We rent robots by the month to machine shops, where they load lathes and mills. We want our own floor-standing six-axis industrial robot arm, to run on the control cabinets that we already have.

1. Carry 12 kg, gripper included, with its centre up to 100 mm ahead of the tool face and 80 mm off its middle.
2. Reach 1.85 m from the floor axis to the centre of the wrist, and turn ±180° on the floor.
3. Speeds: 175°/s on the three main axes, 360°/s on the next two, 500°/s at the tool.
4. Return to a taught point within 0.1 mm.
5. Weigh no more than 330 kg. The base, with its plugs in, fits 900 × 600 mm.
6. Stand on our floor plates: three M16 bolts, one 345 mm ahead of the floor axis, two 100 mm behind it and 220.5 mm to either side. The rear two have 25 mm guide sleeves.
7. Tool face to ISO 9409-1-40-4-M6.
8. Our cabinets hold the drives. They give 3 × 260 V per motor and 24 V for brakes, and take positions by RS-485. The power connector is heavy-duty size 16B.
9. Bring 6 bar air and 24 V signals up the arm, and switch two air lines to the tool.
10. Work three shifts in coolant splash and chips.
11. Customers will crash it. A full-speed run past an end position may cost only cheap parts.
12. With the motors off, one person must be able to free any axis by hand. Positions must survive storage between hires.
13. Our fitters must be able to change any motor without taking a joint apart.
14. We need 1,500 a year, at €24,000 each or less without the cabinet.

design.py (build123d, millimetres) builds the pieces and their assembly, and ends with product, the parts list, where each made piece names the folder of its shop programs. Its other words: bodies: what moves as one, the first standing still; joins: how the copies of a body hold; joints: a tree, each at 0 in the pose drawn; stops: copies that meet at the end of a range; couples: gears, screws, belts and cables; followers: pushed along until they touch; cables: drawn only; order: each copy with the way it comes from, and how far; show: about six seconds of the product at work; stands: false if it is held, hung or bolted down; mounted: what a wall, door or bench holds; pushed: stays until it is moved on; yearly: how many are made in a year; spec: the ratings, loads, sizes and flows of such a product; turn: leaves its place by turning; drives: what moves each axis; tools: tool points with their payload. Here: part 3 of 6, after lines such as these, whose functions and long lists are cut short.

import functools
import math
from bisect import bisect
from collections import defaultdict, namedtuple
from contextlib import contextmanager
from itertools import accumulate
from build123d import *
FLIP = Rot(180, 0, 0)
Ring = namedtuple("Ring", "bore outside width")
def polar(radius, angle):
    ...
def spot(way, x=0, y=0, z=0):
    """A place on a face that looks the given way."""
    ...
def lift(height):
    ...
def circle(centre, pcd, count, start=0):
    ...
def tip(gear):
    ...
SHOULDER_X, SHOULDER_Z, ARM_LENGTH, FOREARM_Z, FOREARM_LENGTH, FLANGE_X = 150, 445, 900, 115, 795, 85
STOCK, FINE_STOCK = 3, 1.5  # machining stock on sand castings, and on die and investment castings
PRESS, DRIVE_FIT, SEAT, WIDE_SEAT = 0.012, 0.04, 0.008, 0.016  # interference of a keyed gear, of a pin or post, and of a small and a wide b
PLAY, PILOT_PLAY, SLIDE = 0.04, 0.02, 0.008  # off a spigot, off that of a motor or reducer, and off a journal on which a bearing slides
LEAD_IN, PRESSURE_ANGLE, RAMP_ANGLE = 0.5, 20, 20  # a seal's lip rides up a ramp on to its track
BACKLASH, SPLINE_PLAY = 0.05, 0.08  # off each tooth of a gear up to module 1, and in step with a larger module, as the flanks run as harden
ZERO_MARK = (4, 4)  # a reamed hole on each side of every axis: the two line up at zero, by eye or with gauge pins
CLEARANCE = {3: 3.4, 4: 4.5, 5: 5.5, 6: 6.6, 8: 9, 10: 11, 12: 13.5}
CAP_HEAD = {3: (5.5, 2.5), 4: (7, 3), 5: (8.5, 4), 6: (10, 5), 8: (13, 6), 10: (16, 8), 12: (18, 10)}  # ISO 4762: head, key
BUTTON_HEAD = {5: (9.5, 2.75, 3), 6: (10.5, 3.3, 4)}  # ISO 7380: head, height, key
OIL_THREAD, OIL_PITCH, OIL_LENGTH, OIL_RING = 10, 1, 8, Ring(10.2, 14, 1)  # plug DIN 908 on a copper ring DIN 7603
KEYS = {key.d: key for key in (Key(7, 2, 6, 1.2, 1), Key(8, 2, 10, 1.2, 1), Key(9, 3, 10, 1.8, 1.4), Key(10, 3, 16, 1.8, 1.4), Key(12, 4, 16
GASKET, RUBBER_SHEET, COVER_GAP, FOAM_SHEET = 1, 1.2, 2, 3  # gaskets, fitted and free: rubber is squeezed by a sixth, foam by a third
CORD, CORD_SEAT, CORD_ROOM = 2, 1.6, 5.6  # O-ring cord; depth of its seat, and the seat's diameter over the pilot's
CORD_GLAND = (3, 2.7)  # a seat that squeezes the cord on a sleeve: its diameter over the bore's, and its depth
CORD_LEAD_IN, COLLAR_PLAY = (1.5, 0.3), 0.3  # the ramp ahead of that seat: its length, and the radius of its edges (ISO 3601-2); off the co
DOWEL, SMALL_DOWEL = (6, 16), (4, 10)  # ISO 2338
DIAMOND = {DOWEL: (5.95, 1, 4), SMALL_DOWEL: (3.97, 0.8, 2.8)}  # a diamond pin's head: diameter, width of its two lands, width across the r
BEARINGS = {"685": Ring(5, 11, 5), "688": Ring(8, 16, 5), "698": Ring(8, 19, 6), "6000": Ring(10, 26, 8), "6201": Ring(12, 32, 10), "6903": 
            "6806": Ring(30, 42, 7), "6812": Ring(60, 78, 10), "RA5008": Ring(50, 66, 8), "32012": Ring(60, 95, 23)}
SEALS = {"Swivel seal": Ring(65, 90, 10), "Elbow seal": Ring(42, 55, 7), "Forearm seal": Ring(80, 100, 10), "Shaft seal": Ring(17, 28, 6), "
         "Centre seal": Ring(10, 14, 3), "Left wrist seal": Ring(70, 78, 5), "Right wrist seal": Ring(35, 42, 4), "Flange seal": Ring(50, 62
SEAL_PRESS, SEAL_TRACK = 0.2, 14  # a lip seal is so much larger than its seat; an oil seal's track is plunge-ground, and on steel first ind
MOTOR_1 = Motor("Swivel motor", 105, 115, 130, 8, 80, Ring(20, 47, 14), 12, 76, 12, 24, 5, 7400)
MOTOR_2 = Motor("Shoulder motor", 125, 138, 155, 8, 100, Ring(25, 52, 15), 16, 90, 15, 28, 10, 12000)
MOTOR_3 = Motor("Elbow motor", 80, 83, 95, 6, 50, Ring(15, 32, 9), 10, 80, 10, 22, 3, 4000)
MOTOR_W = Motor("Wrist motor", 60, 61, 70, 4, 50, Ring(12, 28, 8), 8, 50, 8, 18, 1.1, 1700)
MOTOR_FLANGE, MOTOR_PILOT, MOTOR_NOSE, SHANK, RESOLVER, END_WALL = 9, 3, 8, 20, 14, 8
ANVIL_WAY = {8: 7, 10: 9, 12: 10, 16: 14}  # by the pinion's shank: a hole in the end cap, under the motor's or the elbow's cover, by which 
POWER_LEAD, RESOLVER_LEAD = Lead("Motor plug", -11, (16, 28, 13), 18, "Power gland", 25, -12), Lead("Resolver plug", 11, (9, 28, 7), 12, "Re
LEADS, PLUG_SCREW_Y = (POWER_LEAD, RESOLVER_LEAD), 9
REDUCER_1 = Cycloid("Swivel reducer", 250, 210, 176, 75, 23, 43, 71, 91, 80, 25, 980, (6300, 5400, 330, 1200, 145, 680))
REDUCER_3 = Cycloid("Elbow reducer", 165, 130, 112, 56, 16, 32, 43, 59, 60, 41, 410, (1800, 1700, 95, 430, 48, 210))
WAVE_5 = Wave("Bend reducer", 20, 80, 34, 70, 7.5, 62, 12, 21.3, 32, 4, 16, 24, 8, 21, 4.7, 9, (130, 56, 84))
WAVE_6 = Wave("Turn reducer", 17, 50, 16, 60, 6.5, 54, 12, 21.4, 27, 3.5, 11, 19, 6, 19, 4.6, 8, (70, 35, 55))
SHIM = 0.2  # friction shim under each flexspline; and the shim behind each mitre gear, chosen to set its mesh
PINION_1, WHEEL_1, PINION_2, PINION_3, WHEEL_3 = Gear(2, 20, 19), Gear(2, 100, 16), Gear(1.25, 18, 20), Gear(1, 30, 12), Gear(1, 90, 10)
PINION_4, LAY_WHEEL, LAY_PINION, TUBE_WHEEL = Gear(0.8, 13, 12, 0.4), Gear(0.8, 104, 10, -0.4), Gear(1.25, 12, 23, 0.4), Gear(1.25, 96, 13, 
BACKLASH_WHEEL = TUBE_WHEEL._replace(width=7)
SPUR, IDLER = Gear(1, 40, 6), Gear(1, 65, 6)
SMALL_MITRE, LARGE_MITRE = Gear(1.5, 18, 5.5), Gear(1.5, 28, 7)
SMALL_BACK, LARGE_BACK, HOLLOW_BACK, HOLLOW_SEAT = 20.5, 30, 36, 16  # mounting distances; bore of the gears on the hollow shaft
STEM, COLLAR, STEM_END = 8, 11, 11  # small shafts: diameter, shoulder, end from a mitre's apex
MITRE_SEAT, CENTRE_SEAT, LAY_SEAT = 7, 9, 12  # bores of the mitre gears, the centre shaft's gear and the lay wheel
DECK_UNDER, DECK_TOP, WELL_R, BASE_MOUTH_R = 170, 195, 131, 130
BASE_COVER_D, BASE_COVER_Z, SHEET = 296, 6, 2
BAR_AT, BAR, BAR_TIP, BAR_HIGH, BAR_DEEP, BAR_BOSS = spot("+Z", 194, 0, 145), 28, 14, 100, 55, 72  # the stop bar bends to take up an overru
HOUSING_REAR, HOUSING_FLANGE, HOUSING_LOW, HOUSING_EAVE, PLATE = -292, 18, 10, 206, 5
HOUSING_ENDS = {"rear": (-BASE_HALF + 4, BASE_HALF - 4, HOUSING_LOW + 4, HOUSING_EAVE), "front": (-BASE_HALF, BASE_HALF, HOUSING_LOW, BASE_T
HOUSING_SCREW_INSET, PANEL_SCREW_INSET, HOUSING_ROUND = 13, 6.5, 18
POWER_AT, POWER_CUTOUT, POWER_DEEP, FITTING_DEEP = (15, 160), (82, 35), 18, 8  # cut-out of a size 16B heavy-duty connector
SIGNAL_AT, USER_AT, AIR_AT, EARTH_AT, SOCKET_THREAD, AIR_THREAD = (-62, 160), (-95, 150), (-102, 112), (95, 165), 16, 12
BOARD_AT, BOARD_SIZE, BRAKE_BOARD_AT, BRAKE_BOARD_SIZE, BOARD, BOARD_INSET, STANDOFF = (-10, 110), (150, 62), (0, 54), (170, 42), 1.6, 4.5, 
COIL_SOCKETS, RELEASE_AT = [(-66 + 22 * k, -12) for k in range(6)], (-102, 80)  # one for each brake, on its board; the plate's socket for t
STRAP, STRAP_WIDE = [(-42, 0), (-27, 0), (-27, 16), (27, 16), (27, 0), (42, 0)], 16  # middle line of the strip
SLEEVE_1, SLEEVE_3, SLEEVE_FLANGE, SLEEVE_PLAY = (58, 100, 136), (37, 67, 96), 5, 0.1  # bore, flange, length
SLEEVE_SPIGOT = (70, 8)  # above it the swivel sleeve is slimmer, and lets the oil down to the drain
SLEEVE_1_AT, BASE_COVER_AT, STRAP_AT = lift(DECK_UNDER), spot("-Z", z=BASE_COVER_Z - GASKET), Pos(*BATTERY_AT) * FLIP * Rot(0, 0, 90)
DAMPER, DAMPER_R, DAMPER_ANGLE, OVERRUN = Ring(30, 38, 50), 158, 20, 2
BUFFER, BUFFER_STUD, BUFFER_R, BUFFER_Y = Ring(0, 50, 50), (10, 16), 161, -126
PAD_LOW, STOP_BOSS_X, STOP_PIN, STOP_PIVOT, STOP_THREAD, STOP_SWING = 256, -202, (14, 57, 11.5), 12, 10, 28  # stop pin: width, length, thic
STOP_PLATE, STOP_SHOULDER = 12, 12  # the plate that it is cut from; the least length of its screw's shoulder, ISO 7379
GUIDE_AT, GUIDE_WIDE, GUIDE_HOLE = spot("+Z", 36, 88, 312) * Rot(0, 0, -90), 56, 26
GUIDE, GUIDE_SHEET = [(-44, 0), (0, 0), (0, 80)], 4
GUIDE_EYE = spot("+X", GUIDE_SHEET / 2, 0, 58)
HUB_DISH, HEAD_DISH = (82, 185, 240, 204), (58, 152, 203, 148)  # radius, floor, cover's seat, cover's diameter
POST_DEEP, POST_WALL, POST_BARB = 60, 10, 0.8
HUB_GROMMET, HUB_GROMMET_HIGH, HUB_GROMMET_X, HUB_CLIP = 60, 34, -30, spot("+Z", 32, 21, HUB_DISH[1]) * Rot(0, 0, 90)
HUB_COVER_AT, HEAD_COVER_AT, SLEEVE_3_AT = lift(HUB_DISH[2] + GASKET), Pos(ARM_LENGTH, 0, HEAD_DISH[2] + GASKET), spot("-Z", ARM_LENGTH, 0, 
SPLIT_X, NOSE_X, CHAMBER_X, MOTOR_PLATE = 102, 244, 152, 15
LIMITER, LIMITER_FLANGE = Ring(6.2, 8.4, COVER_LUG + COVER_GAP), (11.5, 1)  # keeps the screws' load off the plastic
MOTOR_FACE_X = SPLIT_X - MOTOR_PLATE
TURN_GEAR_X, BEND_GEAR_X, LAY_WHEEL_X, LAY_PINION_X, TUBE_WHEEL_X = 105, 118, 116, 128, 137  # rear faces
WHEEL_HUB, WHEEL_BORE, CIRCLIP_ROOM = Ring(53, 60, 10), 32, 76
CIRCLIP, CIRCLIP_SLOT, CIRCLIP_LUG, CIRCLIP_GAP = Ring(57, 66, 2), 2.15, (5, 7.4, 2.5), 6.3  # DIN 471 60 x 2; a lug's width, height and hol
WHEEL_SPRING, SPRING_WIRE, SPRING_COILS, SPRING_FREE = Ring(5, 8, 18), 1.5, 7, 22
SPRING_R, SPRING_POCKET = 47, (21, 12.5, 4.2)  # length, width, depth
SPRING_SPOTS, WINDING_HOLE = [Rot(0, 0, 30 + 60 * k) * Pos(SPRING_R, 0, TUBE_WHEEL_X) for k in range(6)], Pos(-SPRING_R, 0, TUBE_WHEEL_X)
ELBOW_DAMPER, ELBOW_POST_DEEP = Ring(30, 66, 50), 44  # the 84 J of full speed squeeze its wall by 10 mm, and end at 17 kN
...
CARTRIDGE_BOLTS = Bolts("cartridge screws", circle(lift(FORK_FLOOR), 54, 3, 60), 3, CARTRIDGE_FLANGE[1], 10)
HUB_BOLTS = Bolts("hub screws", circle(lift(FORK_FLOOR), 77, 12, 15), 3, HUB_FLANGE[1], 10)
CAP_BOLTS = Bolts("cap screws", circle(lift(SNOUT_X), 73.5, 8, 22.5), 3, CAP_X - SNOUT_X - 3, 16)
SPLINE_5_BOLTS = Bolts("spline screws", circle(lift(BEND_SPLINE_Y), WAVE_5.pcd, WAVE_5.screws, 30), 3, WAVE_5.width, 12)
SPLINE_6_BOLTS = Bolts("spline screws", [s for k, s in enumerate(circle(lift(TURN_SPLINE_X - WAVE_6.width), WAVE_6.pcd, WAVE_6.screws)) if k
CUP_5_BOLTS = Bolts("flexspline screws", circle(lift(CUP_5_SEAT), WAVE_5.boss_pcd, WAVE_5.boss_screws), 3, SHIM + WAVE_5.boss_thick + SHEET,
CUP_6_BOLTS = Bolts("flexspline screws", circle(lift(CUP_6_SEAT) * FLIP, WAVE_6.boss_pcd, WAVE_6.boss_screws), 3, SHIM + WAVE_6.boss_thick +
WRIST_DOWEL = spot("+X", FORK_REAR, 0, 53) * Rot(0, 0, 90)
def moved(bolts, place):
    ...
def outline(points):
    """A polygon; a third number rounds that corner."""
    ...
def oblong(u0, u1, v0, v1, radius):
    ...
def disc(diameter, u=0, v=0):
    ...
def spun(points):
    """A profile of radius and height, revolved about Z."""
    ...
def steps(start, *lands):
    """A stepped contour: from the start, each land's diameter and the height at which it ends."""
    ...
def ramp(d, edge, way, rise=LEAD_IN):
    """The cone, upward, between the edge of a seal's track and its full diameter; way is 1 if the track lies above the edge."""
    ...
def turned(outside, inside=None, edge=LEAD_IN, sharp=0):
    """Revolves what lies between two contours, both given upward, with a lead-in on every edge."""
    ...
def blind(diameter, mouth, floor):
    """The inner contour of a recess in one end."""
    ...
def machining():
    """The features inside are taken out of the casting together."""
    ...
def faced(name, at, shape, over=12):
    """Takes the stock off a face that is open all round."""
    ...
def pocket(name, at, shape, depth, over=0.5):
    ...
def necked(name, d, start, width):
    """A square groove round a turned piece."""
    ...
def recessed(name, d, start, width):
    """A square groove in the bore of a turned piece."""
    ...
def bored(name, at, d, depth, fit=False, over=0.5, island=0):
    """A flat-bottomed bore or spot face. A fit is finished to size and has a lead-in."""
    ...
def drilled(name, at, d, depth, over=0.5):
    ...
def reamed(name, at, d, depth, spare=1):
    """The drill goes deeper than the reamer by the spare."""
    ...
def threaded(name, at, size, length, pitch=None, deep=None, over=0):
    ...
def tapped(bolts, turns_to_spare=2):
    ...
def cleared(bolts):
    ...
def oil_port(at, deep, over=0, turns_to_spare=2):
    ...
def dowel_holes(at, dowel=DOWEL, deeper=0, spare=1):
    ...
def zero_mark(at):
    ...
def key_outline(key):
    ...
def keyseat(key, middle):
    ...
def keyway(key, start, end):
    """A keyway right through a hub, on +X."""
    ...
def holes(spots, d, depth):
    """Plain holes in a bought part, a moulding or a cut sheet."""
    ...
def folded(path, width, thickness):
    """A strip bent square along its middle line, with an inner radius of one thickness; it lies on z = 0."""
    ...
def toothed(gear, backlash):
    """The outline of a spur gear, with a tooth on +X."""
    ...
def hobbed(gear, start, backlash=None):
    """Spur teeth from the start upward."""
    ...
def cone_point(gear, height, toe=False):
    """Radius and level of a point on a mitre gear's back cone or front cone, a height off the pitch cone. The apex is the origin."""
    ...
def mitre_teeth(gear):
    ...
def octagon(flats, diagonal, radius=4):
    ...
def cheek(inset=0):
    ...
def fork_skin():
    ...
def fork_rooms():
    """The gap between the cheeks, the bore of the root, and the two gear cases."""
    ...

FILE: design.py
def make_fork():
    with BuildPart() as fork:
        add(fork_skin())
        add(fork_rooms(), mode=Mode.SUBTRACT)
        with machining():
            faced("tube face", spot("-X", FORK_REAR), disc(TUBE_FLANGE_D + 4))
            bored("carrier pilot", spot("-X", FORK_REAR), CARRIER_PILOT, CARRIER_DEEP, fit=True)
            drilled(WRIST_BOLTS.name, [s * FLIP for s in WRIST_BOLTS.spots], CLEARANCE[8], WRIST_BOLTS.grip + 1)
            dowel_holes(WRIST_DOWEL * FLIP, deeper=1)
            small = SEALS["Right wrist seal"].bore
            for way, hub, root in (("+Y", SEALS["Left wrist seal"].bore, LARGE_CARTRIDGE), ("-Y", small, small)):
                side, floor = spot(way), spot(way) * lift(FORK_FLOOR)
                faced("cover face", side * lift(FORK_HALF), cheek(-2))
                pocket("gear case", side * lift(FORK_HALF), cheek(FORK_RIM), FORK_HALF - FORK_FLOOR)
                bored("hub bore", floor, hub, FORK_FLOOR - FORK_GAP + 1, fit=True)
                bored("cartridge bore", floor * Pos(ROOT_X, 0), root, 34 if root == small else 46, fit=True)
                reamed("idler pin", floor * Pos(IDLER_X, 0), STEM, FORK_FLOOR - FORK_GAP + 1)
                tapped(lid_bolts(side * lift(FORK_HALF)))
                dowel_holes([side * lift(FORK_HALF) * s for s in LID_DOWELS], SMALL_DOWEL)
            tapped(moved(HUB_BOLTS, spot("+Y")), 3)
            for at in CARTRIDGES:
                tapped(moved(CARTRIDGE_BOLTS, at), 5)
            pocket("screw flats", FORK_FLATS, oblong(FORK_REAR + WRIST_BOLTS.grip, THROAT_X + 8, -27, 27, 6.5), 0, over=19)
            pocket("holder seat", WRIST_HOLDER_AT, oblong(-11, 11, -36, 36, 5.5), 0, over=6)
            oil_port(FORK_PLUGS, 23)
            zero_mark(Rot(0, 15, 0) * spot("+Z", 0, -FORK_GAP - 6, FORK_R))
            tapped(holder_bolts(WRIST_HOLDER_AT))
    return fork.part


@functools.cache
def wrist_cover_skin():
    with BuildPart() as skin:
        extrude(lift(-FINE_STOCK) * cheek(), amount=LID_FLANGE + FINE_STOCK + 0.5, taper=3)
        extrude(lift(LID_FLANGE) * cheek(FORK_RIM), amount=LID_HIGH - LID_FLANGE, taper=5)
        fillet(skin.edges().group_by(Axis.Z)[-1], 6)
    return skin.part


def wrist_cover_room():
    with BuildPart() as room:
        extrude(lift(-FINE_STOCK) * cheek(FORK_RIM + 3.5), amount=LID_ROOM + FINE_STOCK, taper=3)
        fillet(room.edges().group_by(Axis.Z)[-1], 1.5)
    return room.part


def make_wrist_cover():
    bolts, bearing = lid_bolts(Pos()), BEARINGS["688"]
    with BuildPart() as cover:
        add(wrist_cover_skin())
        add(wrist_cover_room(), mode=Mode.SUBTRACT)
        faced("joint face", spot("-Z"), cheek(-2))
        bored("bearing seat", spot("-Z", z=LID_ROOM), bearing.outside, bearing.width, fit=True)
        bored("relief", spot("-Z", z=LID_ROOM + bearing.width), bearing.outside - 3, 0.4)
        bored("idler pin", spot("-Z", IDLER_X, 0, LID_ROOM), STEM, 4.5, fit=True)
        bored("screw seats", [s * lift(bolts.grip) for s in bolts.spots], 8, 0, over=1)
        cleared(bolts)
        oil_port(WRIST_PLUG, 11, over=1)
        dowel_holes([s * FLIP for s in LID_DOWELS], SMALL_DOWEL, 2)
    return cover.part


@functools.cache
def tilting_body_skin():
    with BuildPart() as skin:
        add(spot("+Y") * Rot(0, 0, 180) * spun([(0, -BARREL_HALF - 1), (BARREL_R, -BARREL_HALF - 1, 3), (BARREL_R, BARREL_HALF + 1, 3), (0, BARREL_HALF + 1)]))
        add(TOOL_AXIS * Rot(0, 0, 90) * spun([(0, 0), (SNOUT_R - 3, 0), (SNOUT_R, 52, 40), (SNOUT_R, SNOUT_X + 1), (0, SNOUT_X + 1)]))
    return skin.part


def tilting_body_rooms():
    """The cored bores of the snout, and of the left and right side."""
    return [at * spun([(0, start), *steps(start, *lands), (0, lands[-1][1])]) for at, start, lands in (
        (TOOL_AXIS, 20, [(28, 44), (57, 110)]), (spot("+Y"), 30, [(75, 60)]), (spot("-Y"), -17, [(36, 60)]))]


def make_tilting_body():
    left, right, front, shaft = (BEARINGS[name] for name in ("6812", "6806", "RA5008", "6201"))
    boss, spline = CUP_5_SEAT, TURN_SPLINE_X - WAVE_6.width
    with BuildPart() as body:
        add(tilting_body_skin())
        add(tilting_body_rooms(), mode=Mode.SUBTRACT)
        with machining():
            for way in ("+Y", "-Y"):
                faced("side", spot(way) * lift(BARREL_HALF), disc(2 * BARREL_R + 2))
            bored("flexspline boss", spot("+Y", y=boss), left.outside - 4, 0, over=2)
            bored("left bearing", spot("+Y", y=BARREL_HALF), housed(left), BARREL_HALF - LEFT_BEARING_Y, fit=True, island=WAVE_5.boss)
            bored("relief", spot("+Y", y=LEFT_BEARING_Y), left.outside - 8, 1, island=WAVE_5.boss)
            bored("pilot bearing", spot("+Y", y=boss), housed(BEARINGS["688"]), 3, fit=True)
            bored("relief", spot("+Y", y=boss - 3), WAVE_5.bore - 3, 1)
            tapped(moved(CUP_5_BOLTS, spot("+Y")))
            bored("right bearing", spot("-Y", y=-BARREL_HALF), housed(right), BARREL_HALF - RIGHT_BEARING_Y, fit=True)
            faced("cap face", TOOL_AXIS * lift(SNOUT_X), disc(2 * SNOUT_R + 2))
            bored("output bearing", TOOL_AXIS * lift(SNOUT_X), front.outside, SNOUT_X - OUTPUT_BEARING_X, fit=True)
            bored("nut room", TOOL_AXIS * lift(OUTPUT_BEARING_X), RING_NUT.outside + 3, OUTPUT_BEARING_X - TURN_SPLINE_X)
            bored("circular spline", TOOL_AXIS * lift(TURN_SPLINE_X), WAVE_6.outside, WAVE_6.width, fit=True)
            bored("relief", TOOL_AXIS * lift(spline), 46, 1)
            bored("input bearing", TOOL_AXIS * lift(spline - 1), shaft.outside, spline - 1 - TURN_BEARING_X, fit=True)
            bored("gear way", TOOL_AXIS * lift(TURN_BEARING_X), shaft.outside - 2, 14)
            tapped(moved(SPLINE_6_BOLTS, TOOL_AXIS))
            tapped(moved(CAP_BOLTS, TOOL_AXIS))
            drilled("grease ways", [TOOL_AXIS * Pos(*polar(20, angle), spline - 1) for angle in (155, 205)], 4, 28)
            for at, deep in zip(TILT_PLUGS, (28, 14)):
                oil_port(at, deep, over=2, turns_to_spare=5)
            zero_mark(Rot(0, 15, 0) * spot("+Z", 0, 7 - BARREL_HALF, BARREL_R))
    return body.part


def make_centre_gear(gear, unit, bolts):
    start = unit.hub_top - 2
    end = start + gear.width
    with BuildPart() as wheel:
        turned(steps(start, (tip(gear), end)), steps(start, (unit.hub, unit.hub_top), (unit.bore + 1, unit.hub_top + bolts.grip), (round(0.75 * tip(gear)), end)), 0.3, tip(gear))
        cleared(bolts)
        hobbed(gear, start)
    return wheel.part


def make_pinion(gear, motor, reach, neck, backlash=None):
    """A pinion whose keyed shank goes chilled into the motor's shaft; it measures from the motor's flange."""
    with BuildPart() as pinion:
        turned(steps(-reach, (tip(gear), gear.width - reach), (neck, -MOTOR_NOSE), (motor.socket + PRESS, SHANK - MOTOR_NOSE)), edge=0.3, sharp=tip(gear))
        keyseat(*shank_key(motor))
        hobbed(gear, -reach, backlash)
    return pinion.part


def make_lay_shaft():
    bearing, end = BEARINGS["6000"], LAY_PINION_X + LAY_PINION.width
    with BuildPart() as shaft:
        turned(steps(SPLIT_X - bearing.width, (bearing.bore + SEAT, SPLIT_X), (LAY_SEAT + PRESS, LAY_PINION_X), (tip(LAY_PINION), end),
                     (LAY_SEAT, CHAMBER_X + 1), (bearing.bore + SEAT, CHAMBER_X + 1 + bearing.width)), edge=0.3, sharp=tip(LAY_PINION))
        keyseat(KEYS[LAY_SEAT], LAY_KEY_X)
        hobbed(LAY_PINION, LAY_PINION_X)
    return shaft.part

def make_spur_gear(gear, start, bore, key=None, behind=None, ahead=None):
    """A wheel on a shaft or a bearing; behind and ahead are the diameter and the end of a hub on that side."""
    first = behind[1] if behind else start
    lands = ([(behind[0], start)] if behind else []) + [(tip(gear), start + gear.width)] + ([ahead] if ahead else [])
    with BuildPart() as wheel:
        turned(steps(first, *lands), steps(first, (bore, lands[-1][1])), 0.3, tip(gear))
        if key:
            keyway(key, first, lands[-1][1])
        hobbed(gear, start)
    return wheel.part


def spring_pockets(face, gear):
    """One wheel's half of each spring's pocket, which bears one end of the spring and leaves the other free, and the hole for the gauge pin."""
    (length, width, depth), end = SPRING_POCKET, WHEEL_SPRING.width / 2
    pocket("spring pockets", [s * face for s in SPRING_SPOTS], oblong(-width / 2, width / 2, end - length, end, 2.5), depth)
    reamed("winding hole", WINDING_HOLE * face, ZERO_MARK[0], gear.width + 0.5)


def make_tube_wheel():
    start, web, end = TUBE_WHEEL_X - WHEEL_HUB.width, TUBE_REAR - TUBE_WHEEL_BOLTS.grip, TUBE_WHEEL_X + TUBE_WHEEL.width
    with BuildPart() as wheel:
        turned(steps(start, (WHEEL_HUB.outside - PLAY, TUBE_WHEEL_X), (tip(TUBE_WHEEL), end)), steps(start, (WHEEL_HUB.bore, web), (WHEEL_BORE, TUBE_REAR), (TUBE_PILOT, end)), 0.3, tip(TUBE_WHEEL))
        necked("circlip groove", CIRCLIP.bore, web - CIRCLIP_SLOT, CIRCLIP_SLOT)
        cleared(TUBE_WHEEL_BOLTS)
        spring_pockets(FLIP, TUBE_WHEEL)
        hobbed(TUBE_WHEEL, TUBE_WHEEL_X)
    return wheel.part


def make_backlash_wheel():
    end = TUBE_WHEEL_X - PLAY
    start = end - BACKLASH_WHEEL.width
    with BuildPart() as wheel:
        turned(steps(start, (tip(BACKLASH_WHEEL), end)), steps(start, (CIRCLIP_ROOM, TUBE_REAR - TUBE_WHEEL_BOLTS.grip), (WHEEL_HUB.outside, end)), 0.3, tip(BACKLASH_WHEEL))
        spring_pockets(lift(-PLAY), BACKLASH_WHEEL)
        hobbed(BACKLASH_WHEEL, start)
    return wheel.part


def make_wheel_spring():
    return make_plain_ring(WHEEL_SPRING)


def make_hollow_shaft():
    (bore, outside), bearing, seal = HOLLOW_SHAFT, BEARINGS["6903"], SEALS["Centre seal"]
    journal, front, end = bearing.bore + SEAT, ROOT_STATION - HOLLOW_BACK, ROOT_STATION - SMALL_BACK - BEARINGS["688"].width
    rise = (journal - HOLLOW_SEAT - PRESS) / 2
    (_, first), (_, last) = ramp(journal, TUBE_REAR, 1, rise)[1], ramp(journal, front, -1, rise)[0]
    middle = steps(first, (journal, HOLLOW_SPAN[0]), (outside, HOLLOW_SPAN[1]), (journal, last))
    with BuildPart() as shaft:
        turned(steps(BEND_GEAR_X, (HOLLOW_SEAT + PRESS, TUBE_REAR)) + middle + steps(front, (HOLLOW_SEAT + PRESS, end)), steps(BEND_GEAR_X, (seal.outside, BEND_GEAR_X + seal.width), (bore, end)), 0.3)
        keyseat(HOLLOW_KEY, HOLLOW_KEY_X)
        keyseat(HOLLOW_KEY, ROOT_STATION - HOLLOW_BACK + KEY_INSET)
        drilled("hole for the bush's adhesive", spot("-X", -outside / 2, 0, STEADY_X + STEADY.width / 2), 2, (outside - bore) / 2 + 1)
    return shaft.part


def make_centre_shaft():
    with BuildPart() as shaft:
        turned(steps(SPLIT_X - BEARINGS["698"].width, (STEM + SEAT, SPLIT_X), (CENTRE_SEAT + PRESS, BEND_GEAR_X - 2), (CENTRE_SHAFT, ROOT_STATION - SMALL_BACK - BEARINGS["688"].width),
                     (STEM - SLIDE, ROOT_STATION - SMALL_BACK), (MITRE_SEAT + PRESS, ROOT_STATION - STEM_END)), edge=0.3)
        keyseat(KEYS[CENTRE_SEAT], CENTRE_KEY_X)
        keyseat(MITRE_KEY, ROOT_STATION - SMALL_BACK + KEY_INSET)
    return shaft.part


def make_cross_gear(back):
    with BuildPart() as shaft:
        turned(steps(STEM_END, (MITRE_SEAT + PRESS, back), (STEM + SEAT, CARTRIDGE_TOP), (COLLAR, TRAIN_Y), (tip(SPUR), TRAIN_Y + SPUR.width)), edge=0.3, sharp=tip(SPUR))
        keyseat(MITRE_KEY, back - KEY_INSET)
        hobbed(SPUR, TRAIN_Y)
    return shaft.part


def make_turn_cross_gear():
    return make_cross_gear(SMALL_BACK)


def make_bend_cross_gear():
    return make_cross_gear(LARGE_BACK)


def make_bend_input_gear():
    start, room, bearing = CUP_5_SEAT - 3, FORK_HALF + LID_ROOM, BEARINGS["688"]
    with BuildPart() as shaft:
        turned(steps(start, (STEM - SLIDE, start + bearing.width), (WAVE_5.shaft + PRESS, BEND_SPLINE_Y + WAVE_5.width + WAVE_5.hub_high), (WAVE_5.hub, TRAIN_Y),
                     (tip(SPUR), TRAIN_Y + SPUR.width), (COLLAR - 0.5, room), (STEM + SEAT, room + bearing.width)), edge=0.3, sharp=tip(SPUR))
        keyseat(KEYS[WAVE_5.shaft], WAVE_KEY_Y)
        hobbed(SPUR, TRAIN_Y)
    return shaft.part


def make_turn_input_shaft():
    bearing, pilot_bearing, end = BEARINGS["6201"], BEARINGS["685"], CUP_6_SEAT + 3
    with BuildPart() as shaft:
        turned(steps(STEM_END, (MITRE_SEAT + PRESS, SMALL_BACK), (bearing.bore + SEAT, TURN_BEARING_X + bearing.width), (15, TURN_SPLINE_X - WAVE_6.width - WAVE_6.hub_high),
                     (WAVE_6.shaft + PRESS, end - pilot_bearing.width), (pilot_bearing.bore - SLIDE, end)), edge=0.3)
        keyseat(MITRE_KEY, SMALL_BACK - KEY_INSET)
    return shaft.part


def make_mitre_gear(gear, bore, key, hub, floor=None):
    """The hub is the stepped contour behind the teeth; the floor is that of the dish in front."""
    heel, toe = cone_point(gear, gear.module), cone_point(gear, gear.module, toe=True)
    back, floor = hub[-1][1], floor or round(cone_point(gear, -2.5, toe=True)[1], 1)
    with BuildPart() as mitre:
        turned(hub + [(heel[0] - heel[1] + back, back), heel, toe], steps(hub[0][1], (bore, floor)) + [(toe[0] - toe[1] + floor, floor), toe], 0.3)
        mitre_teeth(gear)
        keyway(key, hub[0][1], floor)
    return mitre.part


def make_swivel_centre_gear():
    return make_centre_gear(WHEEL_1, REDUCER_1, WHEEL_1_BOLTS)


def make_elbow_centre_gear():
    return make_centre_gear(WHEEL_3, REDUCER_3, WHEEL_3_BOLTS)


def make_swivel_pinion():
    return make_pinion(PINION_1, MOTOR_1, 44.5, 22)


def make_shoulder_pinion():
    return make_pinion(PINION_2, MOTOR_2, 52, 19, SPLINE_PLAY)


def make_elbow_pinion():
    return make_pinion(PINION_3, MOTOR_3, 29, 15)


def make_roll_pinion():
    return make_pinion(PINION_4, MOTOR_W, LAY_WHEEL_X + LAY_WHEEL.width + 1 - MOTOR_FACE_X, 9)


def make_bend_pinion():
    return make_pinion(SPUR, MOTOR_W, BEND_GEAR_X + SPUR.width - MOTOR_FACE_X, 12)


def make_turn_pinion():
    return make_pinion(SPUR, MOTOR_W, TURN_GEAR_X + SPUR.width - MOTOR_FACE_X, 12)


def make_lay_wheel():
    return make_spur_gear(LAY_WHEEL, LAY_WHEEL_X, LAY_SEAT, KEYS[LAY_SEAT], (24, LAY_WHEEL_X - 8), (24, LAY_PINION_X))


def make_hollow_shaft_gear():
    return make_spur_gear(SPUR, BEND_GEAR_X, HOLLOW_SEAT, HOLLOW_KEY, ahead=(21, TUBE_REAR))


def make_centre_shaft_gear():
    return make_spur_gear(SPUR, TURN_GEAR_X, CENTRE_SEAT, KEYS[CENTRE_SEAT], (COLLAR, SPLIT_X), (16, BEND_GEAR_X - 2))


def make_idler_gear():
    seat, end, (mouth, hub, lip) = housed(BEARINGS["698"]), TRAIN_Y + IDLER.width, IDLER_LIP
    with BuildPart() as wheel:
        turned(steps(IDLER_HUB_Y, (hub, TRAIN_Y), (tip(IDLER), end), (hub, end + lip)), steps(IDLER_HUB_Y, (seat, end), (mouth, end + lip)), 0.3, tip(IDLER))
        recessed("circlip groove", BORE_CLIP.outside, TRAIN_Y - BORE_CLIP_SLOT, BORE_CLIP_SLOT)
        hobbed(IDLER, TRAIN_Y)
    return wheel.part


def make_small_mitre_gear():
    return make_mitre_gear(SMALL_MITRE, MITRE_SEAT, MITRE_KEY, steps(SHIM - SMALL_BACK, (COLLAR - 0.5, 1 - SMALL_BACK), (16, -16)))


def make_large_mitre_gear():
    return make_mitre_gear(LARGE_MITRE, MITRE_SEAT, MITRE_KEY, steps(SHIM - LARGE_BACK, (COLLAR, 1 - LARGE_BACK), (26, -24)))


def make_hollow_mitre_gear():
    return make_mitre_gear(LARGE_MITRE, housed(BEARINGS["688"]), HOLLOW_KEY, steps(SHIM - HOLLOW_BACK, (21, 1 - HOLLOW_BACK), (26, -24)), -SMALL_BACK)


# Turned pieces
def make_sleeve(sizes, seal, bolts, spigot=None):
    bore, flange, length = sizes
    lands = [(d - SLEEVE_PLAY, end) for d, end in filter(None, (spigot, (seal.bore, length)))]
    collar = (spigot[0] if spigot else seal.bore) + CORD_GLAND[0] - COLLAR_PLAY, CORD_LEAD_IN[0]
    with BuildPart() as sleeve:
        turned(steps(-SLEEVE_FLANGE, (flange, 0), collar, *lands)[:-1] + ramp(*lands[-1], -1, 0.8), steps(-SLEEVE_FLANGE, (bore, length)), 1, collar[0])
        cleared(bolts)
    return sleeve.part


def make_swivel_sleeve():
    return make_sleeve(SLEEVE_1, SEALS["Swivel seal"], moved(SLEEVE_1_BOLTS, SLEEVE_1_AT.inverse()), SLEEVE_SPIGOT)


def make_elbow_sleeve():
    return make_sleeve(SLEEVE_3, SEALS["Elbow seal"], moved(SLEEVE_3_BOLTS, SLEEVE_3_AT.inverse()))


def make_shaft_carrier():
    start, end, seal, bearing = TUBE_FRONT - CARRIER_DEEP, ROOT_STATION - HOLLOW_BACK, SEALS["Shaft seal"], BEARINGS["6903"]
    with BuildPart() as carrier:
        turned(steps(start, (CARRIER_D - PLAY, TUBE_FRONT), (CARRIER_PILOT - PLAY, end)), steps(start, (seal.outside, start + seal.width), (24, end - bearing.width), (bearing.outside, end)))
    return carrier.part


def make_cartridge(start, *lands):
    bearing, (flange, thick) = BEARINGS["698"], CARTRIDGE_FLANGE
    with BuildPart() as cartridge:
        turned(steps(start, *lands, (flange, FORK_FLOOR + thick), (27, CARTRIDGE_TOP)),
               steps(start, (bearing.outside, start + bearing.width), (15, CARTRIDGE_TOP - bearing.width), (bearing.outside, CARTRIDGE_TOP)))
        cleared(CARTRIDGE_BOLTS)
    return cartridge.part


def make_small_cartridge():
    bearing = BEARINGS["6806"]
    return make_cartridge(SMALL_BACK, (bearing.bore + SEAT, RIGHT_BEARING_Y + bearing.width + SHIM_ROOM), (SEALS["Right wrist seal"].bore - PLAY, FORK_FLOOR))


def make_large_cartridge():
    return make_cartridge(LARGE_BACK, (LARGE_CARTRIDGE - PLAY, FORK_FLOOR))


def make_bend_hub():
    bearing, top = BEARINGS["6812"], FORK_FLOOR + HUB_FLANGE[1]
    with BuildPart() as hub:
        turned(steps(LEFT_BEARING_Y, (bearing.bore + SEAT, LEFT_BEARING_Y + bearing.width + SHIM_ROOM), (SEALS["Left wrist seal"].bore - PLAY, FORK_FLOOR), (HUB_FLANGE[0], top)),
               steps(LEFT_BEARING_Y, (53, BEND_SPLINE_Y), (WAVE_5.outside, top)))
        cleared(HUB_BOLTS)
        tapped(SPLINE_5_BOLTS)
    return hub.part


def make_idler_pin():
    with BuildPart() as pin:
        turned(steps(FORK_GAP + 0.5, (STEM + DRIVE_FIT, FORK_FLOOR), (14, IDLER_HUB_Y), (COLLAR, TRAIN_Y), (STEM - SLIDE, TRAIN_Y + IDLER.width), (STEM - PLAY, FORK_HALF + LID_ROOM + 4)), edge=0.3)
    return pin.part


def make_bearing_cap():
    bearing, seal, start = BEARINGS["RA5008"], SEALS["Flange seal"], SNOUT_X + CAP_PINCH
    with BuildPart() as cap:
        turned(steps(start, (2 * SNOUT_R, SNOUT_X + CAP_BOLTS.grip), (67, CAP_X)),
               steps(start, (bearing.outside, OUTPUT_BEARING_X + bearing.width), (59, CAP_X - seal.width), (seal.outside, CAP_X)))
        cleared(CAP_BOLTS)
        zero_mark(spot("+Y", 0, SNOUT_R, SNOUT_X + 5.5))  # in line with the tool dowel
    return cap.part


def make_tool_flange():
    bearing, start, web = BEARINGS["RA5008"], OUTPUT_BEARING_X - RING_NUT.width, CUP_6_SEAT
    shoulder = OUTPUT_BEARING_X + bearing.width
    with BuildPart() as flange:
        turned(steps(start, (bearing.bore, shoulder), (55, shoulder + 3), (TOOL_SPIGOT, FLANGE_X)), blind(45, start, web) + blind(TOOL_RECESS, FLANGE_X, FLANGE_X - 6))
        bored("pilot bearing", lift(web) * FLIP, housed(BEARINGS["685"]), 3, fit=True)
        bored("relief", lift(web + 3) * FLIP, 8, 1)
        tapped(CUP_6_BOLTS)
        threaded("tool screws", circle(lift(FLANGE_X), TOOL_PCD, 4, 45), 6, 9.5)
        reamed("tool dowel", Pos(0, TOOL_PCD / 2, FLANGE_X), TOOL_DOWEL, 8)
    return flange.part


def make_steady_bush():
    return make_bush(STEADY)


def make_post(damper, deep):
    """Stands in a socket; the damper snaps over its head."""
    d, head = damper.bore + DRIVE_FIT, damper.bore + 2 * POST_BARB
    with BuildPart() as post:
        turned(steps(-deep, (d, damper.width), (head, damper.width + 2)) + [(head / 2 - 1.5, damper.width + 5)], sharp=head)
    return post.part


def make_stop_post():
    return make_post(DAMPER, POST_DEEP)


def make_elbow_stop_post():
    return make_post(ELBOW_DAMPER, ELBOW_POST_DEEP)


def make_stop_bar():
    """Tapered, so that it yields along its whole length."""
    with BuildPart() as bar:
        turned(steps(-BAR_DEEP, (BAR - 0.1, 0)) + [(BAR_TIP / 2, BAR_HIGH)], edge=1)
    return bar.part


def make_plain_ring(ring):
    with BuildPart() as tube:
        with BuildSketch():
            Circle(ring.outside / 2)
            Circle(ring.bore / 2, mode=Mode.SUBTRACT)
        extrude(amount=ring.width)
    return tube.part


def make_damper():
    return make_plain_ring(DAMPER)


def make_elbow_damper():
    return make_plain_ring(ELBOW_DAMPER)


# Sheet pieces and boards
def make_stop_pin():
    width, length, thickness = STOP_PIN
    with BuildPart() as pin:
        with BuildSketch() as shape:
            Circle(12)
            Rectangle(width, length, align=(Align.CENTER, Align.MIN))
            fillet(shape.vertices().group_by(Axis.Y)[-1], 3)
        extrude(amount=STOP_PLATE)
        faced("side", lift(thickness), oblong(-15, 15, -15, length + 3, 1), over=2)
        reamed("pivot", lift(thickness), STOP_PIVOT, thickness + 1)
    return pin.part


def make_round_cover(diameter, bolts, at, eye=0, thickness=SHEET, eye_x=0):
    with BuildPart() as cover:
        with BuildSketch():
            Circle(diameter / 2)
            with Locations(*[tuple((at.inverse() * s).position)[:2] for s in bolts.spots]):
                Circle(CLEARANCE[bolts.size] / 2, mode=Mode.SUBTRACT)
            if eye:
                with Locations((eye_x, 0)):
                    Circle(eye / 2, mode=Mode.SUBTRACT)
        extrude(amount=thickness)
    return cover.part


def make_base_cover():
    return make_round_cover(BASE_COVER_D, BASE_COVER_BOLTS, BASE_COVER_AT)


def make_base_gasket():
    return make_round_cover(BASE_COVER_D, BASE_COVER_BOLTS, BASE_COVER_AT, 2 * BASE_MOUTH_R + 4, RUBBER_SHEET)


def make_boss_ring(wave, bolts, thickness):
    return make_round_cover(wave.boss, bolts, Pos(), wave.bore + 0.4, thickness)


def make_bend_clamp_ring():
    return make_boss_ring(WAVE_5, CUP_5_BOLTS, SHEET)


def make_turn_clamp_ring():
    return make_boss_ring(WAVE_6, CUP_6_BOLTS, SHEET)


def make_left_preload_shim():
    return make_plain_ring(LEFT_SHIM)


def make_right_preload_shim():
    return make_plain_ring(RIGHT_SHIM)


def make_hub_cover():
    return make_round_cover(HUB_DISH[3], HUB_COVER_BOLTS, HUB_COVER_AT, HUB_GROMMET, eye_x=HUB_GROMMET_X)


def make_head_cover():
    return make_round_cover(HEAD_DISH[3], HEAD_COVER_BOLTS, HEAD_COVER_AT)


def make_hub_gasket():
    return make_round_cover(HUB_DISH[3], HUB_COVER_BOLTS, HUB_COVER_AT, 2 * HUB_DISH[0] + 4, RUBBER_SHEET)


def make_head_gasket():
    return make_round_cover(HEAD_DISH[3], HEAD_COVER_BOLTS, HEAD_COVER_AT, 2 * HEAD_DISH[0] + 4, RUBBER_SHEET)


def connector_plate_blank():
    with BuildSketch() as blank:
        add(oblong(*HOUSING_ENDS["rear"], HOUSING_ROUND))
        for bolts, d in ((HOUSING_BOLTS, CAP_HEAD[HOUSING_BOLTS.size][0] + 1.5), (PANEL_BOLTS, CLEARANCE[PANEL_BOLTS.size])):  # it comes off over the heads of the housing's screws
            with Locations(*[(s.position.Y, s.position.Z) for s in bolts.spots]):
                Circle(d / 2, mode=Mode.SUBTRACT)
        with Locations(POWER_AT):
            RectangleRounded(*POWER_CUTOUT, 2, mode=Mode.SUBTRACT)
    return blank.face()


def make_connector_plate():
    with BuildPart() as plate:
        extrude(connector_plate_blank(), amount=PLATE)
        for bolts in (POWER_BOLTS, earth_bolts(PLATE_EARTH), STRAP_BOLTS):
            threaded(bolts.name, [Pos(s.position.X, s.position.Y, PLATE) for s in bolts.spots], bolts.size, PLATE + 2)
        threaded("standoffs", [Pos(*p, PLATE) for p in BOARD_POSTS], 3, PLATE + 2)
        threaded("sockets", [Pos(*p, PLATE) for p in (SIGNAL_AT, USER_AT, RELEASE_AT)], SOCKET_THREAD, PLATE + 3, 1.5)
        threaded("air inlet", Pos(*AIR_AT, PLATE), AIR_THREAD, PLATE + 3, 1.5)
    return plate.part


def make_warning_plate():
    with BuildPart() as plate:
        extrude(oblong(-20, 20, -9, 9, 2), amount=0.8)
    return plate.part


def make_valve_plate():
    with BuildPart() as plate:
        extrude(outline(VALVE_PLATE), amount=PLATE)
        holes([Pos(s.position.X, s.position.Y, PLATE) for s in VALVE_PLATE_BOLTS.spots], CLEARANCE[6], PLATE)
        threaded("box and holder screws", [Pos(s.position.X, s.position.Y, PLATE) for s in BOX_BOLTS.spots + holder_bolts(HOLDER_AT).spots], 4, PLATE + 2)
    return plate.part


def make_battery_strap():
    with BuildPart() as strap:
        folded(STRAP, STRAP_WIDE, STRAP_BOLTS.grip)
        holes([STRAP_AT.inverse() * s * lift(STRAP_BOLTS.grip) for s in STRAP_BOLTS.spots], CLEARANCE[4], STRAP_BOLTS.grip)
    return strap.part


def make_cable_guide():
    with BuildPart() as guide:
        folded(GUIDE, GUIDE_WIDE, GUIDE_SHEET)
        holes([GUIDE_AT.inverse() * s * lift(GUIDE_SHEET) for s in GUIDE_BOLTS.spots], CLEARANCE[6], GUIDE_SHEET)
        holes([GUIDE_EYE], GUIDE_HOLE, GUIDE_SHEET)
    return guide.part


def make_distributor_bracket():
    with BuildPart() as bracket:
        folded(BRACKET, BRACKET_WIDE, BRACKET_SHEET)
        holes([BRACKET_AT.inverse() * s * lift(BRACKET_SHEET) for s in BRACKET_BOLTS.spots + moved(DISTRIBUTOR_BOLTS, DISTRIBUTOR_AT).spots], CLEARANCE[4], BRACKET_SHEET)
    return bracket.part


def make_board(size):
    with BuildPart() as board:
        with BuildSketch():
            Rectangle(*size)
            with Locations(*corners((0, 0), size, BOARD_INSET)):
                Circle(1.6, mode=Mode.SUBTRACT)
        extrude(amount=BOARD)
    return board.part


def make_measurement_board():
    return make_board(BOARD_SIZE)


def make_brake_release_board():
    return make_board(BRAKE_BOARD_SIZE)


# Bought: servo motors. The flange is z = 0, and the shaft points down.
def motor_stations(motor):
    """Where the stack starts, and where the rear bearing, the brake and the resolver start."""
    stack = 6 + motor.bearing.width + motor.winding
    rear = stack + motor.stack + motor.winding + 2
    return stack, rear, rear + motor.bearing.width, rear + motor.bearing.width + motor.brake + 2


def make_motor_housing(motor):
    _, rear, brake, _ = motor_stations(motor)
    shaft, outside, width = motor.bearing
    half = motor.width / 2
    with BuildPart() as housing:
        extrude(octagon(motor.width, motor.corners, 8), amount=brake)
        extrude(oblong(-half, half, -half, half, motor.screw), amount=MOTOR_FLANGE)
        extrude(disc(motor.pilot - PILOT_PLAY), amount=-MOTOR_PILOT)
        with Locations((0, 0, (rear + 24) / 2)), PolarLocations(half, 4), GridLocations(1, motor.width / 9, 1, 3):
            Box(2, 3, rear - 24, mode=Mode.SUBTRACT)  # cooling grooves
        add(spun([(0, -MOTOR_PILOT), *steps(-MOTOR_PILOT, (shaft + 10, 4), (outside, 4 + width), (0.88 * motor.width, rear), (outside, brake)), (0, brake)]), mode=Mode.SUBTRACT)
        holes(motor_bolts(motor, lift(MOTOR_FLANGE)).spots, CLEARANCE[motor.screw], MOTOR_FLANGE)
    return housing.part


def plug_nose(lead, grow=0):
    """The power plug's nose is wide and the resolver's long, so neither enters the other's socket; one corner is the key."""
    half, end = (3.2 + grow, -9 - grow) if lead is POWER_LEAD else (2.5 + grow, -12 - grow)
    return outline([(-half, end), (half, end), (half, 1), (half - 2, 3 + grow), (-half, 3 + grow)])


def make_motor_end_cap(motor):
    _, _, brake, resolver = motor_stations(motor)
    end = motor_length(motor)
    with BuildPart() as cap:
        extrude(lift(brake) * octagon(motor.width, motor.corners, 8), amount=end - brake)
        chamfer(cap.edges().group_by(Axis.Z)[0], 0.8)
        add(spun([(0, brake), *steps(brake, (0.8 * motor.width, resolver - 2), (0.62 * motor.width, end - END_WALL)), (0, end - END_WALL)]), mode=Mode.SUBTRACT)
        for lead in LEADS:
            extrude(Pos(lead.x, 0, end) * plug_nose(lead, 0.1), amount=-6, mode=Mode.SUBTRACT)
        for bolts in end_cap_bolts(motor):
            holes(bolts.spots, bolts.size, 7)
        holes([lift(end)], ANVIL_WAY[motor.socket], END_WALL)
    return cap.part


def end_cap_bolts(motor):
    end = lift(motor_length(motor))
    return [plug_bolts(lead, end) for lead in LEADS] + ([motor_cover_bolts(motor, end)] if motor in (MOTOR_1, MOTOR_2) else [])


def make_motor_stator(motor):
    start, w = motor_stations(motor)[0], motor.width
    end = start + motor.stack
    with BuildPart() as stator:
        turned(steps(start - motor.winding, (0.8 * w, start), (0.88 * w, end), (0.8 * w, end + motor.winding)),
               steps(start - motor.winding, (0.58 * w, start), (0.52 * w + 1, end), (0.58 * w, end + motor.winding)), 2)
        with Locations((0, 0, (start + end) / 2)), PolarLocations(0.26 * w, 12):
            Box(0.05 * w, 2, motor.stack, mode=Mode.SUBTRACT)  # slot mouths
    return stator.part


def make_motor_rotor(motor):
    stack, rear, _, resolver = motor_stations(motor)
    shaft, _, width = motor.bearing
    end = resolver + RESOLVER
    with BuildPart() as rotor:
        turned(steps(-MOTOR_NOSE, (shaft - 2 * PLAY, 4 + width), (shaft + 4, stack), (0.52 * motor.width, stack + motor.stack), (shaft + 4, rear), (shaft - 2 * PLAY, resolver), (0.35 * motor.width, end)),
               blind(motor.socket, -MOTOR_NOSE, SHANK - MOTOR_NOSE + 1) + [(0, end)])
        keyway(KEYS[motor.socket], -MOTOR_NOSE, SHANK - MOTOR_NOSE)
    return rotor.part


def make_motor_bearing(motor):
    bore, outside, width = motor.bearing
    with BuildPart() as bearing:
        turned(steps(0.05, (outside, width - 0.05)), steps(0.05, (bore, width - 0.05)))
    return bearing.part


def make_motor_brake(motor):
    _, _, brake, resolver = motor_stations(motor)
    w = motor.width
    with BuildPart() as coil:
        turned(steps(brake, (0.8 * w, resolver - 2)), steps(brake, (0.4 * w, brake + 2), (0.72 * w, brake + 6.2), (0.4 * w, resolver - 2)))
    return coil.part


def make_motor_brake_disc(motor):
    start = motor_stations(motor)[2] + 2.1
    with BuildPart() as lining:
        turned(steps(start, (0.68 * motor.width, start + 4), (0.34 * motor.width, start + 12)), steps(start, (motor.bearing.bore - 2 * PLAY, start + 12)))
    return lining.part


def make_motor_resolver(motor):
    start = motor_stations(motor)[3]
    with BuildPart() as stator:
        turned(steps(start, (0.52 * motor.width, start + 4), (0.62 * motor.width, start + 10), (0.52 * motor.width, start + RESOLVER)), steps(start, (0.35 * motor.width + 1, start + RESOLVER)), 1)
    return stator.part


def make_motor_seal(motor):
    return make_seal(Ring(motor.bearing.bore, motor.bearing.bore + 10, 5), 0)


def make_motor_plug(lead):
    with BuildPart() as plug:
        Box(*lead.size, align=(Align.CENTER, Align.CENTER, Align.MIN))
        fillet(plug.edges().filter_by(Axis.Z), 1.5)
        extrude(plug_nose(lead), amount=-5)
        holes([Pos(0, PLUG_SCREW_Y, lead.size[2])], CLEARANCE[3], lead.size[2])
    return plug.part

# Bought: cycloidal reducers. The carrier's output face is z = 0; the fine teeth and the seal are left out
def cycloid_stations(unit):
    """Section of the main bearings; start and end of the discs' room; end of the case."""
    return round(0.05 * unit.output), round(0.33 * unit.length), round(0.62 * unit.length), round(0.78 * unit.length)


def cranks(unit):
    """The three crankshafts' places, and the diameter of their gears."""
    inner, outer = unit.hub / 2 + 0.3, 0.42 * unit.output
    return circle(Pos(), inner + outer, 3), outer - inner


def carrier_posts(unit):
    post = 0.13 * unit.output
    return circle(Pos(), max(0.68 * unit.output, unit.hub + post + 8), 3, 60), post


def make_reducer_case(unit, at, bolts, dowel):
    _, start, end, top = cycloid_stations(unit)
    with BuildPart() as case:
        turned(steps(7, (unit.pilot, unit.flange_from), (unit.flange, unit.flange_to), (unit.pilot - PILOT_PLAY, top)), steps(7, (unit.output + 0.2, start), (unit.output + 4, end), (unit.output + 0.2, top)))
        holes([at.inverse() * s * FLIP for s in bolts.spots], CLEARANCE[bolts.size], bolts.grip)
        holes([at.inverse() * dowel * FLIP], DOWEL[0], DOWEL[1] / 2 + 1)
    return case.part


def make_reducer_carrier(unit, at, bolts, dowel):
    section, start, end, top = cycloid_stations(unit)
    seat, (posts, post) = unit.output - 2 * section - 0.1, carrier_posts(unit)
    with BuildPart() as carrier:
        turned(steps(0, (unit.output - PILOT_PLAY, start - section - 0.05), (seat, start)), steps(0, (unit.bore, start)))
        turned(steps(end, (seat, end + section + 0.05), (unit.output - PILOT_PLAY, top)), steps(end, (unit.hub + 4.2, end + 1.95), (unit.hub + 0.06, top)))
        add([s * lift(start) * Solid.make_cylinder(post / 2, end - start) for s in posts])
        holes([s * lift(top) for s in cranks(unit)[0]], 0.08 * unit.output, top - end)
        holes([at.inverse() * s for s in bolts.spots], bolts.size, bolts.length - bolts.grip + 2)
        holes([at.inverse() * dowel * FLIP], DOWEL[0], DOWEL[1] / 2 + 1)
    return carrier.part


def make_reducer_bearing(unit):
    section = cycloid_stations(unit)[0]
    with BuildPart() as bearing:
        turned(steps(0, (unit.output + 0.2, section)), steps(0, (unit.output - 2 * section, section)))
    return bearing.part


def make_reducer_disc(unit):
    _, start, end, _ = cycloid_stations(unit)
    posts, post = carrier_posts(unit)
    with BuildPart() as wheel:
        with BuildSketch():
            Circle(unit.output / 2 + 1)
            with PolarLocations(unit.output / 2 + 2, 29):
                Circle(0.03 * unit.output, mode=Mode.SUBTRACT)
            Circle(unit.hub / 2 + 1, mode=Mode.SUBTRACT)
            with Locations(*posts):
                Circle(post / 2 + 1.5, mode=Mode.SUBTRACT)
            with Locations(*cranks(unit)[0]):
                Circle(0.06 * unit.output, mode=Mode.SUBTRACT)
        extrude(amount=(end - start) / 2 - 0.3)
    return wheel.part


def make_reducer_crank(unit):
    _, start, end, top = cycloid_stations(unit)
    with BuildPart() as crank:
        turned(steps(start, (0.12 * unit.output, end), (0.08 * unit.output, top + 2), (cranks(unit)[1], unit.length - 1)))
    return crank.part


def make_reducer_input(unit, bolts=None):
    start = cycloid_stations(unit)[2] - 0.1
    with BuildPart() as hub:
        turned(steps(start, (unit.hub + 4, start + 2), (unit.hub - 0.02, unit.hub_top)), steps(start, (unit.bore or PINION_2.module * (PINION_2.teeth - 1), unit.hub_top)))
        if bolts:
            holes(bolts.spots, bolts.size, bolts.length - bolts.grip + 2)
        else:  # splined for the motor's pinion
            extrude(lift(start) * Face(toothed(PINION_2, 0)), amount=unit.hub_top - start, dir=(0, 0, 1), mode=Mode.SUBTRACT)
    return hub.part


# Bought: strain wave sets. The circular spline stands on z = 0, and the cup hangs below it; the teeth are left out
def make_circular_spline(wave):
    with BuildPart() as spline:
        turned(steps(0, (wave.outside - 0.02, wave.width)), steps(0, (2.545 * wave.size, wave.width)))
        holes(circle(lift(wave.width), wave.pcd, wave.screws, 30), 3.5, wave.width)
    return spline.part


def make_flexspline(wave):
    r, low, boss = 1.261 * wave.size, -wave.cup, wave.boss / 2
    with BuildPart() as cup:
        add(spun([(wave.bore / 2, low), (boss, low), (boss, low + 0.3), (r, low + 0.3, 2.4), (r, wave.width), (r - 0.6, wave.width), (r - 0.6, low + 0.9, 1.8),
                  (boss, low + 0.9), (boss, low + wave.boss_thick), (wave.bore / 2, low + wave.boss_thick)]))
        holes(circle(lift(low + wave.boss_thick), wave.boss_pcd, wave.boss_screws), 3.5, wave.boss_thick)
    return cup.part


def set_screw_spots(wave):
    return [Rot(0, 0, angle) * spot("+X", wave.shaft / 2 + 5, 0, wave.width + wave.hub_high / 2) for angle in (90, 180)]


def make_wave_generator(wave):
    top = wave.width + wave.hub_high
    with BuildPart() as plug:
        turned(steps(0, (2.41 * wave.size, wave.width - 0.3), (wave.hub, top)), steps(0, (wave.shaft, top)), 0.3)
        add(spun([(wave.size, 3), (1.1 * wave.size, 3), (1.1 * wave.size, wave.width), (wave.size, wave.width)]), mode=Mode.SUBTRACT)  # between the races
        holes([s * lift(2) for s in set_screw_spots(wave)], 3, 8)
        if wave is WAVE_5:
            keyway(KEYS[wave.shaft], 0, top)
    return plug.part


# Bought: standard parts
def raceway(ring, start, play):
    """The inner ring's outside with its groove; with play, the row of balls that runs in it and keeps the two rings together"""
    land, groove = (ring.bore + share * (ring.outside - ring.bore) + 2 * play for share in (0.32, 0.18))
    return [(land / 2, start), (land / 2, 0.3 * ring.width + play), (groove / 2, 0.4 * ring.width + play), (groove / 2, 0.6 * ring.width - play), (land / 2, 0.7 * ring.width - play), (land / 2, ring.width - start)]


def make_inner_ring(ring):
    with BuildPart() as inner:
        turned(raceway(ring, 0, 0), steps(0, (ring.bore, ring.width)), 0.3)
    return inner.part


def make_outer_ring(ring):
    shield = ring.bore + 0.72 * (ring.outside - ring.bore)
    with BuildPart() as outer:
        turned(steps(0, (ring.outside, ring.width)), steps(0, (shield, 0.3)) + raceway(ring, 0.3, PLAY) + steps(ring.width - 0.3, (shield, ring.width)), 0.3)
    return outer.part


def taper_race(ring, gap=0):
    """The cone on which the rollers run, wide at the top."""
    section = (ring.outside - ring.bore) / 2
    return [(ring.bore / 2 + share * section + gap, z) for share, z in ((0.35, 0), (0.72, ring.width))]


def make_taper_cone(ring):
    with BuildPart() as cone:
        turned(taper_race(ring), steps(0, (ring.bore, ring.width)), 0.3)
    return cone.part


def make_taper_cup(ring):
    with BuildPart() as cup:
        turned(steps(0, (ring.outside, ring.width)), taper_race(ring, 0.04), 0.3)
    return cup.part


def make_seal(ring, oversize=SEAL_PRESS):
    lip, rim, width = ring.bore / 2 - 0.2, (ring.outside + oversize) / 2, ring.width
    t = min(1.2, 0.3 * (rim - lip))
    with BuildPart() as seal:
        add(spun([(lip + t / 2, 0), (rim - t / 3, 0), (rim, t / 3), (rim, width - t / 3), (rim - t / 3, width), (rim - t, width), (rim - t, t),
                  (lip + 1.3 * t, t), (lip + 1.2 * t, width - t / 2), (lip + 0.4 * t, width - t / 2), (lip, width - 1.2 * t)]))
    return seal.part


def make_o_ring(bore):
    with BuildPart() as ring:
        Torus((bore + CORD) / 2, CORD / 2)
    return ring.part


def make_laid_o_ring(line):
    """An O-ring as it lies in its groove round a shape."""
    path = line.outer_wire()
    with BuildPart() as ring:
        with BuildSketch(Plane(path @ 0, (0, 0, 1), path % 0)):
            Circle(CORD / 2)
        sweep(path=path)
    return ring.part


def hexagon(flats, start, end, mode=Mode.ADD):
    add(Solid.extrude(lift(start) * outline([polar(flats / math.sqrt(3), 60 * k) for k in range(6)]), (0, 0, end - start)), mode=mode)


def make_cap_screw(size, length):
    head, key = CAP_HEAD[size]
    with BuildPart() as screw:
        turned(steps(-length, (size, 0), (head, size)), edge=0.08 * size)
        hexagon(key, 0.45 * size, size, Mode.SUBTRACT)
    return screw.part


def make_button_screw(size, length):
    head, high, key = BUTTON_HEAD[size]
    with BuildPart() as screw:
        turned(steps(-length, (size, 0), (head, 0.15 * high)) + [(0.45 * head, 0.4 * high), (0.22 * head + 0.1, high)], edge=0.3)
        hexagon(key, 0.3 * high, high, Mode.SUBTRACT)
    return screw.part


def make_set_screw(size, length):
    with BuildPart() as screw:
        turned(steps(-length, (size, 0)), edge=0.3)
        hexagon(size / 2, -min(size / 2 + 0.5, length / 2), 0, Mode.SUBTRACT)
    return screw.part


def make_key(key):
    with BuildPart() as bar:
        extrude(key_outline(key), amount=key.width, dir=(0, 0, 1))
    return bar.part


def make_shoulder_screw(length):
    with BuildPart() as screw:
        turned(steps(-16, (STOP_THREAD, 0), (STOP_PIVOT - 0.06, length), (18, length + 9)), edge=0.3)
        hexagon(6, length + 4, length + 9, Mode.SUBTRACT)
    return screw.part


def make_stop_buffer():
    size, length = BUFFER_STUD
    with BuildPart() as buffer:
        turned(steps(-length, (size, 0), (BUFFER.outside, BUFFER.width)), edge=1)
    return buffer.part


def make_oil_plug():
    with BuildPart() as plug:
        turned(steps(-OIL_LENGTH, (OIL_THREAD, 0), (OIL_RING.outside, 3)), edge=0.3)
        hexagon(5, -2, 3, Mode.SUBTRACT)
    return plug.part


def make_bush(ring):
    with BuildPart() as bush:
        turned(steps(0, (ring.outside, ring.width)), steps(0, (ring.bore, ring.width)), min(LEAD_IN, (ring.outside - ring.bore) / 12))
    return bush.part


def make_diamond_pin(dowel):
    """Its round shank is pressed in; its head bears on two lands, on Y."""
    (d, length), (head, land, relief) = dowel, DIAMOND[dowel]
    edge = math.sqrt(head ** 2 - land ** 2) / 2
    reach = edge * relief / (relief - land)
    with BuildPart() as pin:
        turned(steps(0, (d + PRESS, length / 2), (head, length)))
        with BuildSketch(Plane.XY.offset(length / 2)):
            Circle(d)
            Polygon((relief / 2, 0), (0, reach), (-relief / 2, 0), (0, -reach), mode=Mode.SUBTRACT)
        extrude(amount=length / 2, mode=Mode.SUBTRACT)
    return pin.part


def make_compression_limiter():
    top = COVER_BOLTS.grip
    with BuildPart() as limiter:
        turned(steps(0, (LIMITER.outside, LIMITER.width), (LIMITER_FLANGE[0], top)), steps(0, (LIMITER.bore, top)), 0.1)
    return limiter.part


def make_ring_nut(ring, face):
    with BuildPart() as nut:
        turned(steps(0, (ring.outside, ring.width - 1), (face, ring.width)), steps(0, (ring.bore, ring.width)), 0.3)
        with PolarLocations(ring.outside / 2, 4):
            Box(4, 6, 3 * ring.width, mode=Mode.SUBTRACT)
    return nut.part


def make_circlip():
    (wide, high, hole), inner = CIRCLIP_LUG, CIRCLIP.bore / 2
    with BuildPart() as ring:
        with BuildSketch():
            with Locations((0, 1.2)):
                Circle(CIRCLIP.outside / 2)
            Rectangle(CIRCLIP_GAP + 2 * wide, inner + high, align=(Align.CENTER, Align.MAX))
            Circle(inner + high, mode=Mode.INTERSECT)
            Circle(inner, mode=Mode.SUBTRACT)
            Rectangle(CIRCLIP_GAP, CIRCLIP.outside, align=(Align.CENTER, Align.MAX), mode=Mode.SUBTRACT)
            with Locations((0, hole + 0.5 - inner - high)), GridLocations(CIRCLIP_GAP + wide, 1, 2, 1):
                Circle(hole / 2, mode=Mode.SUBTRACT)
        extrude(amount=CIRCLIP.width)
    return ring.part
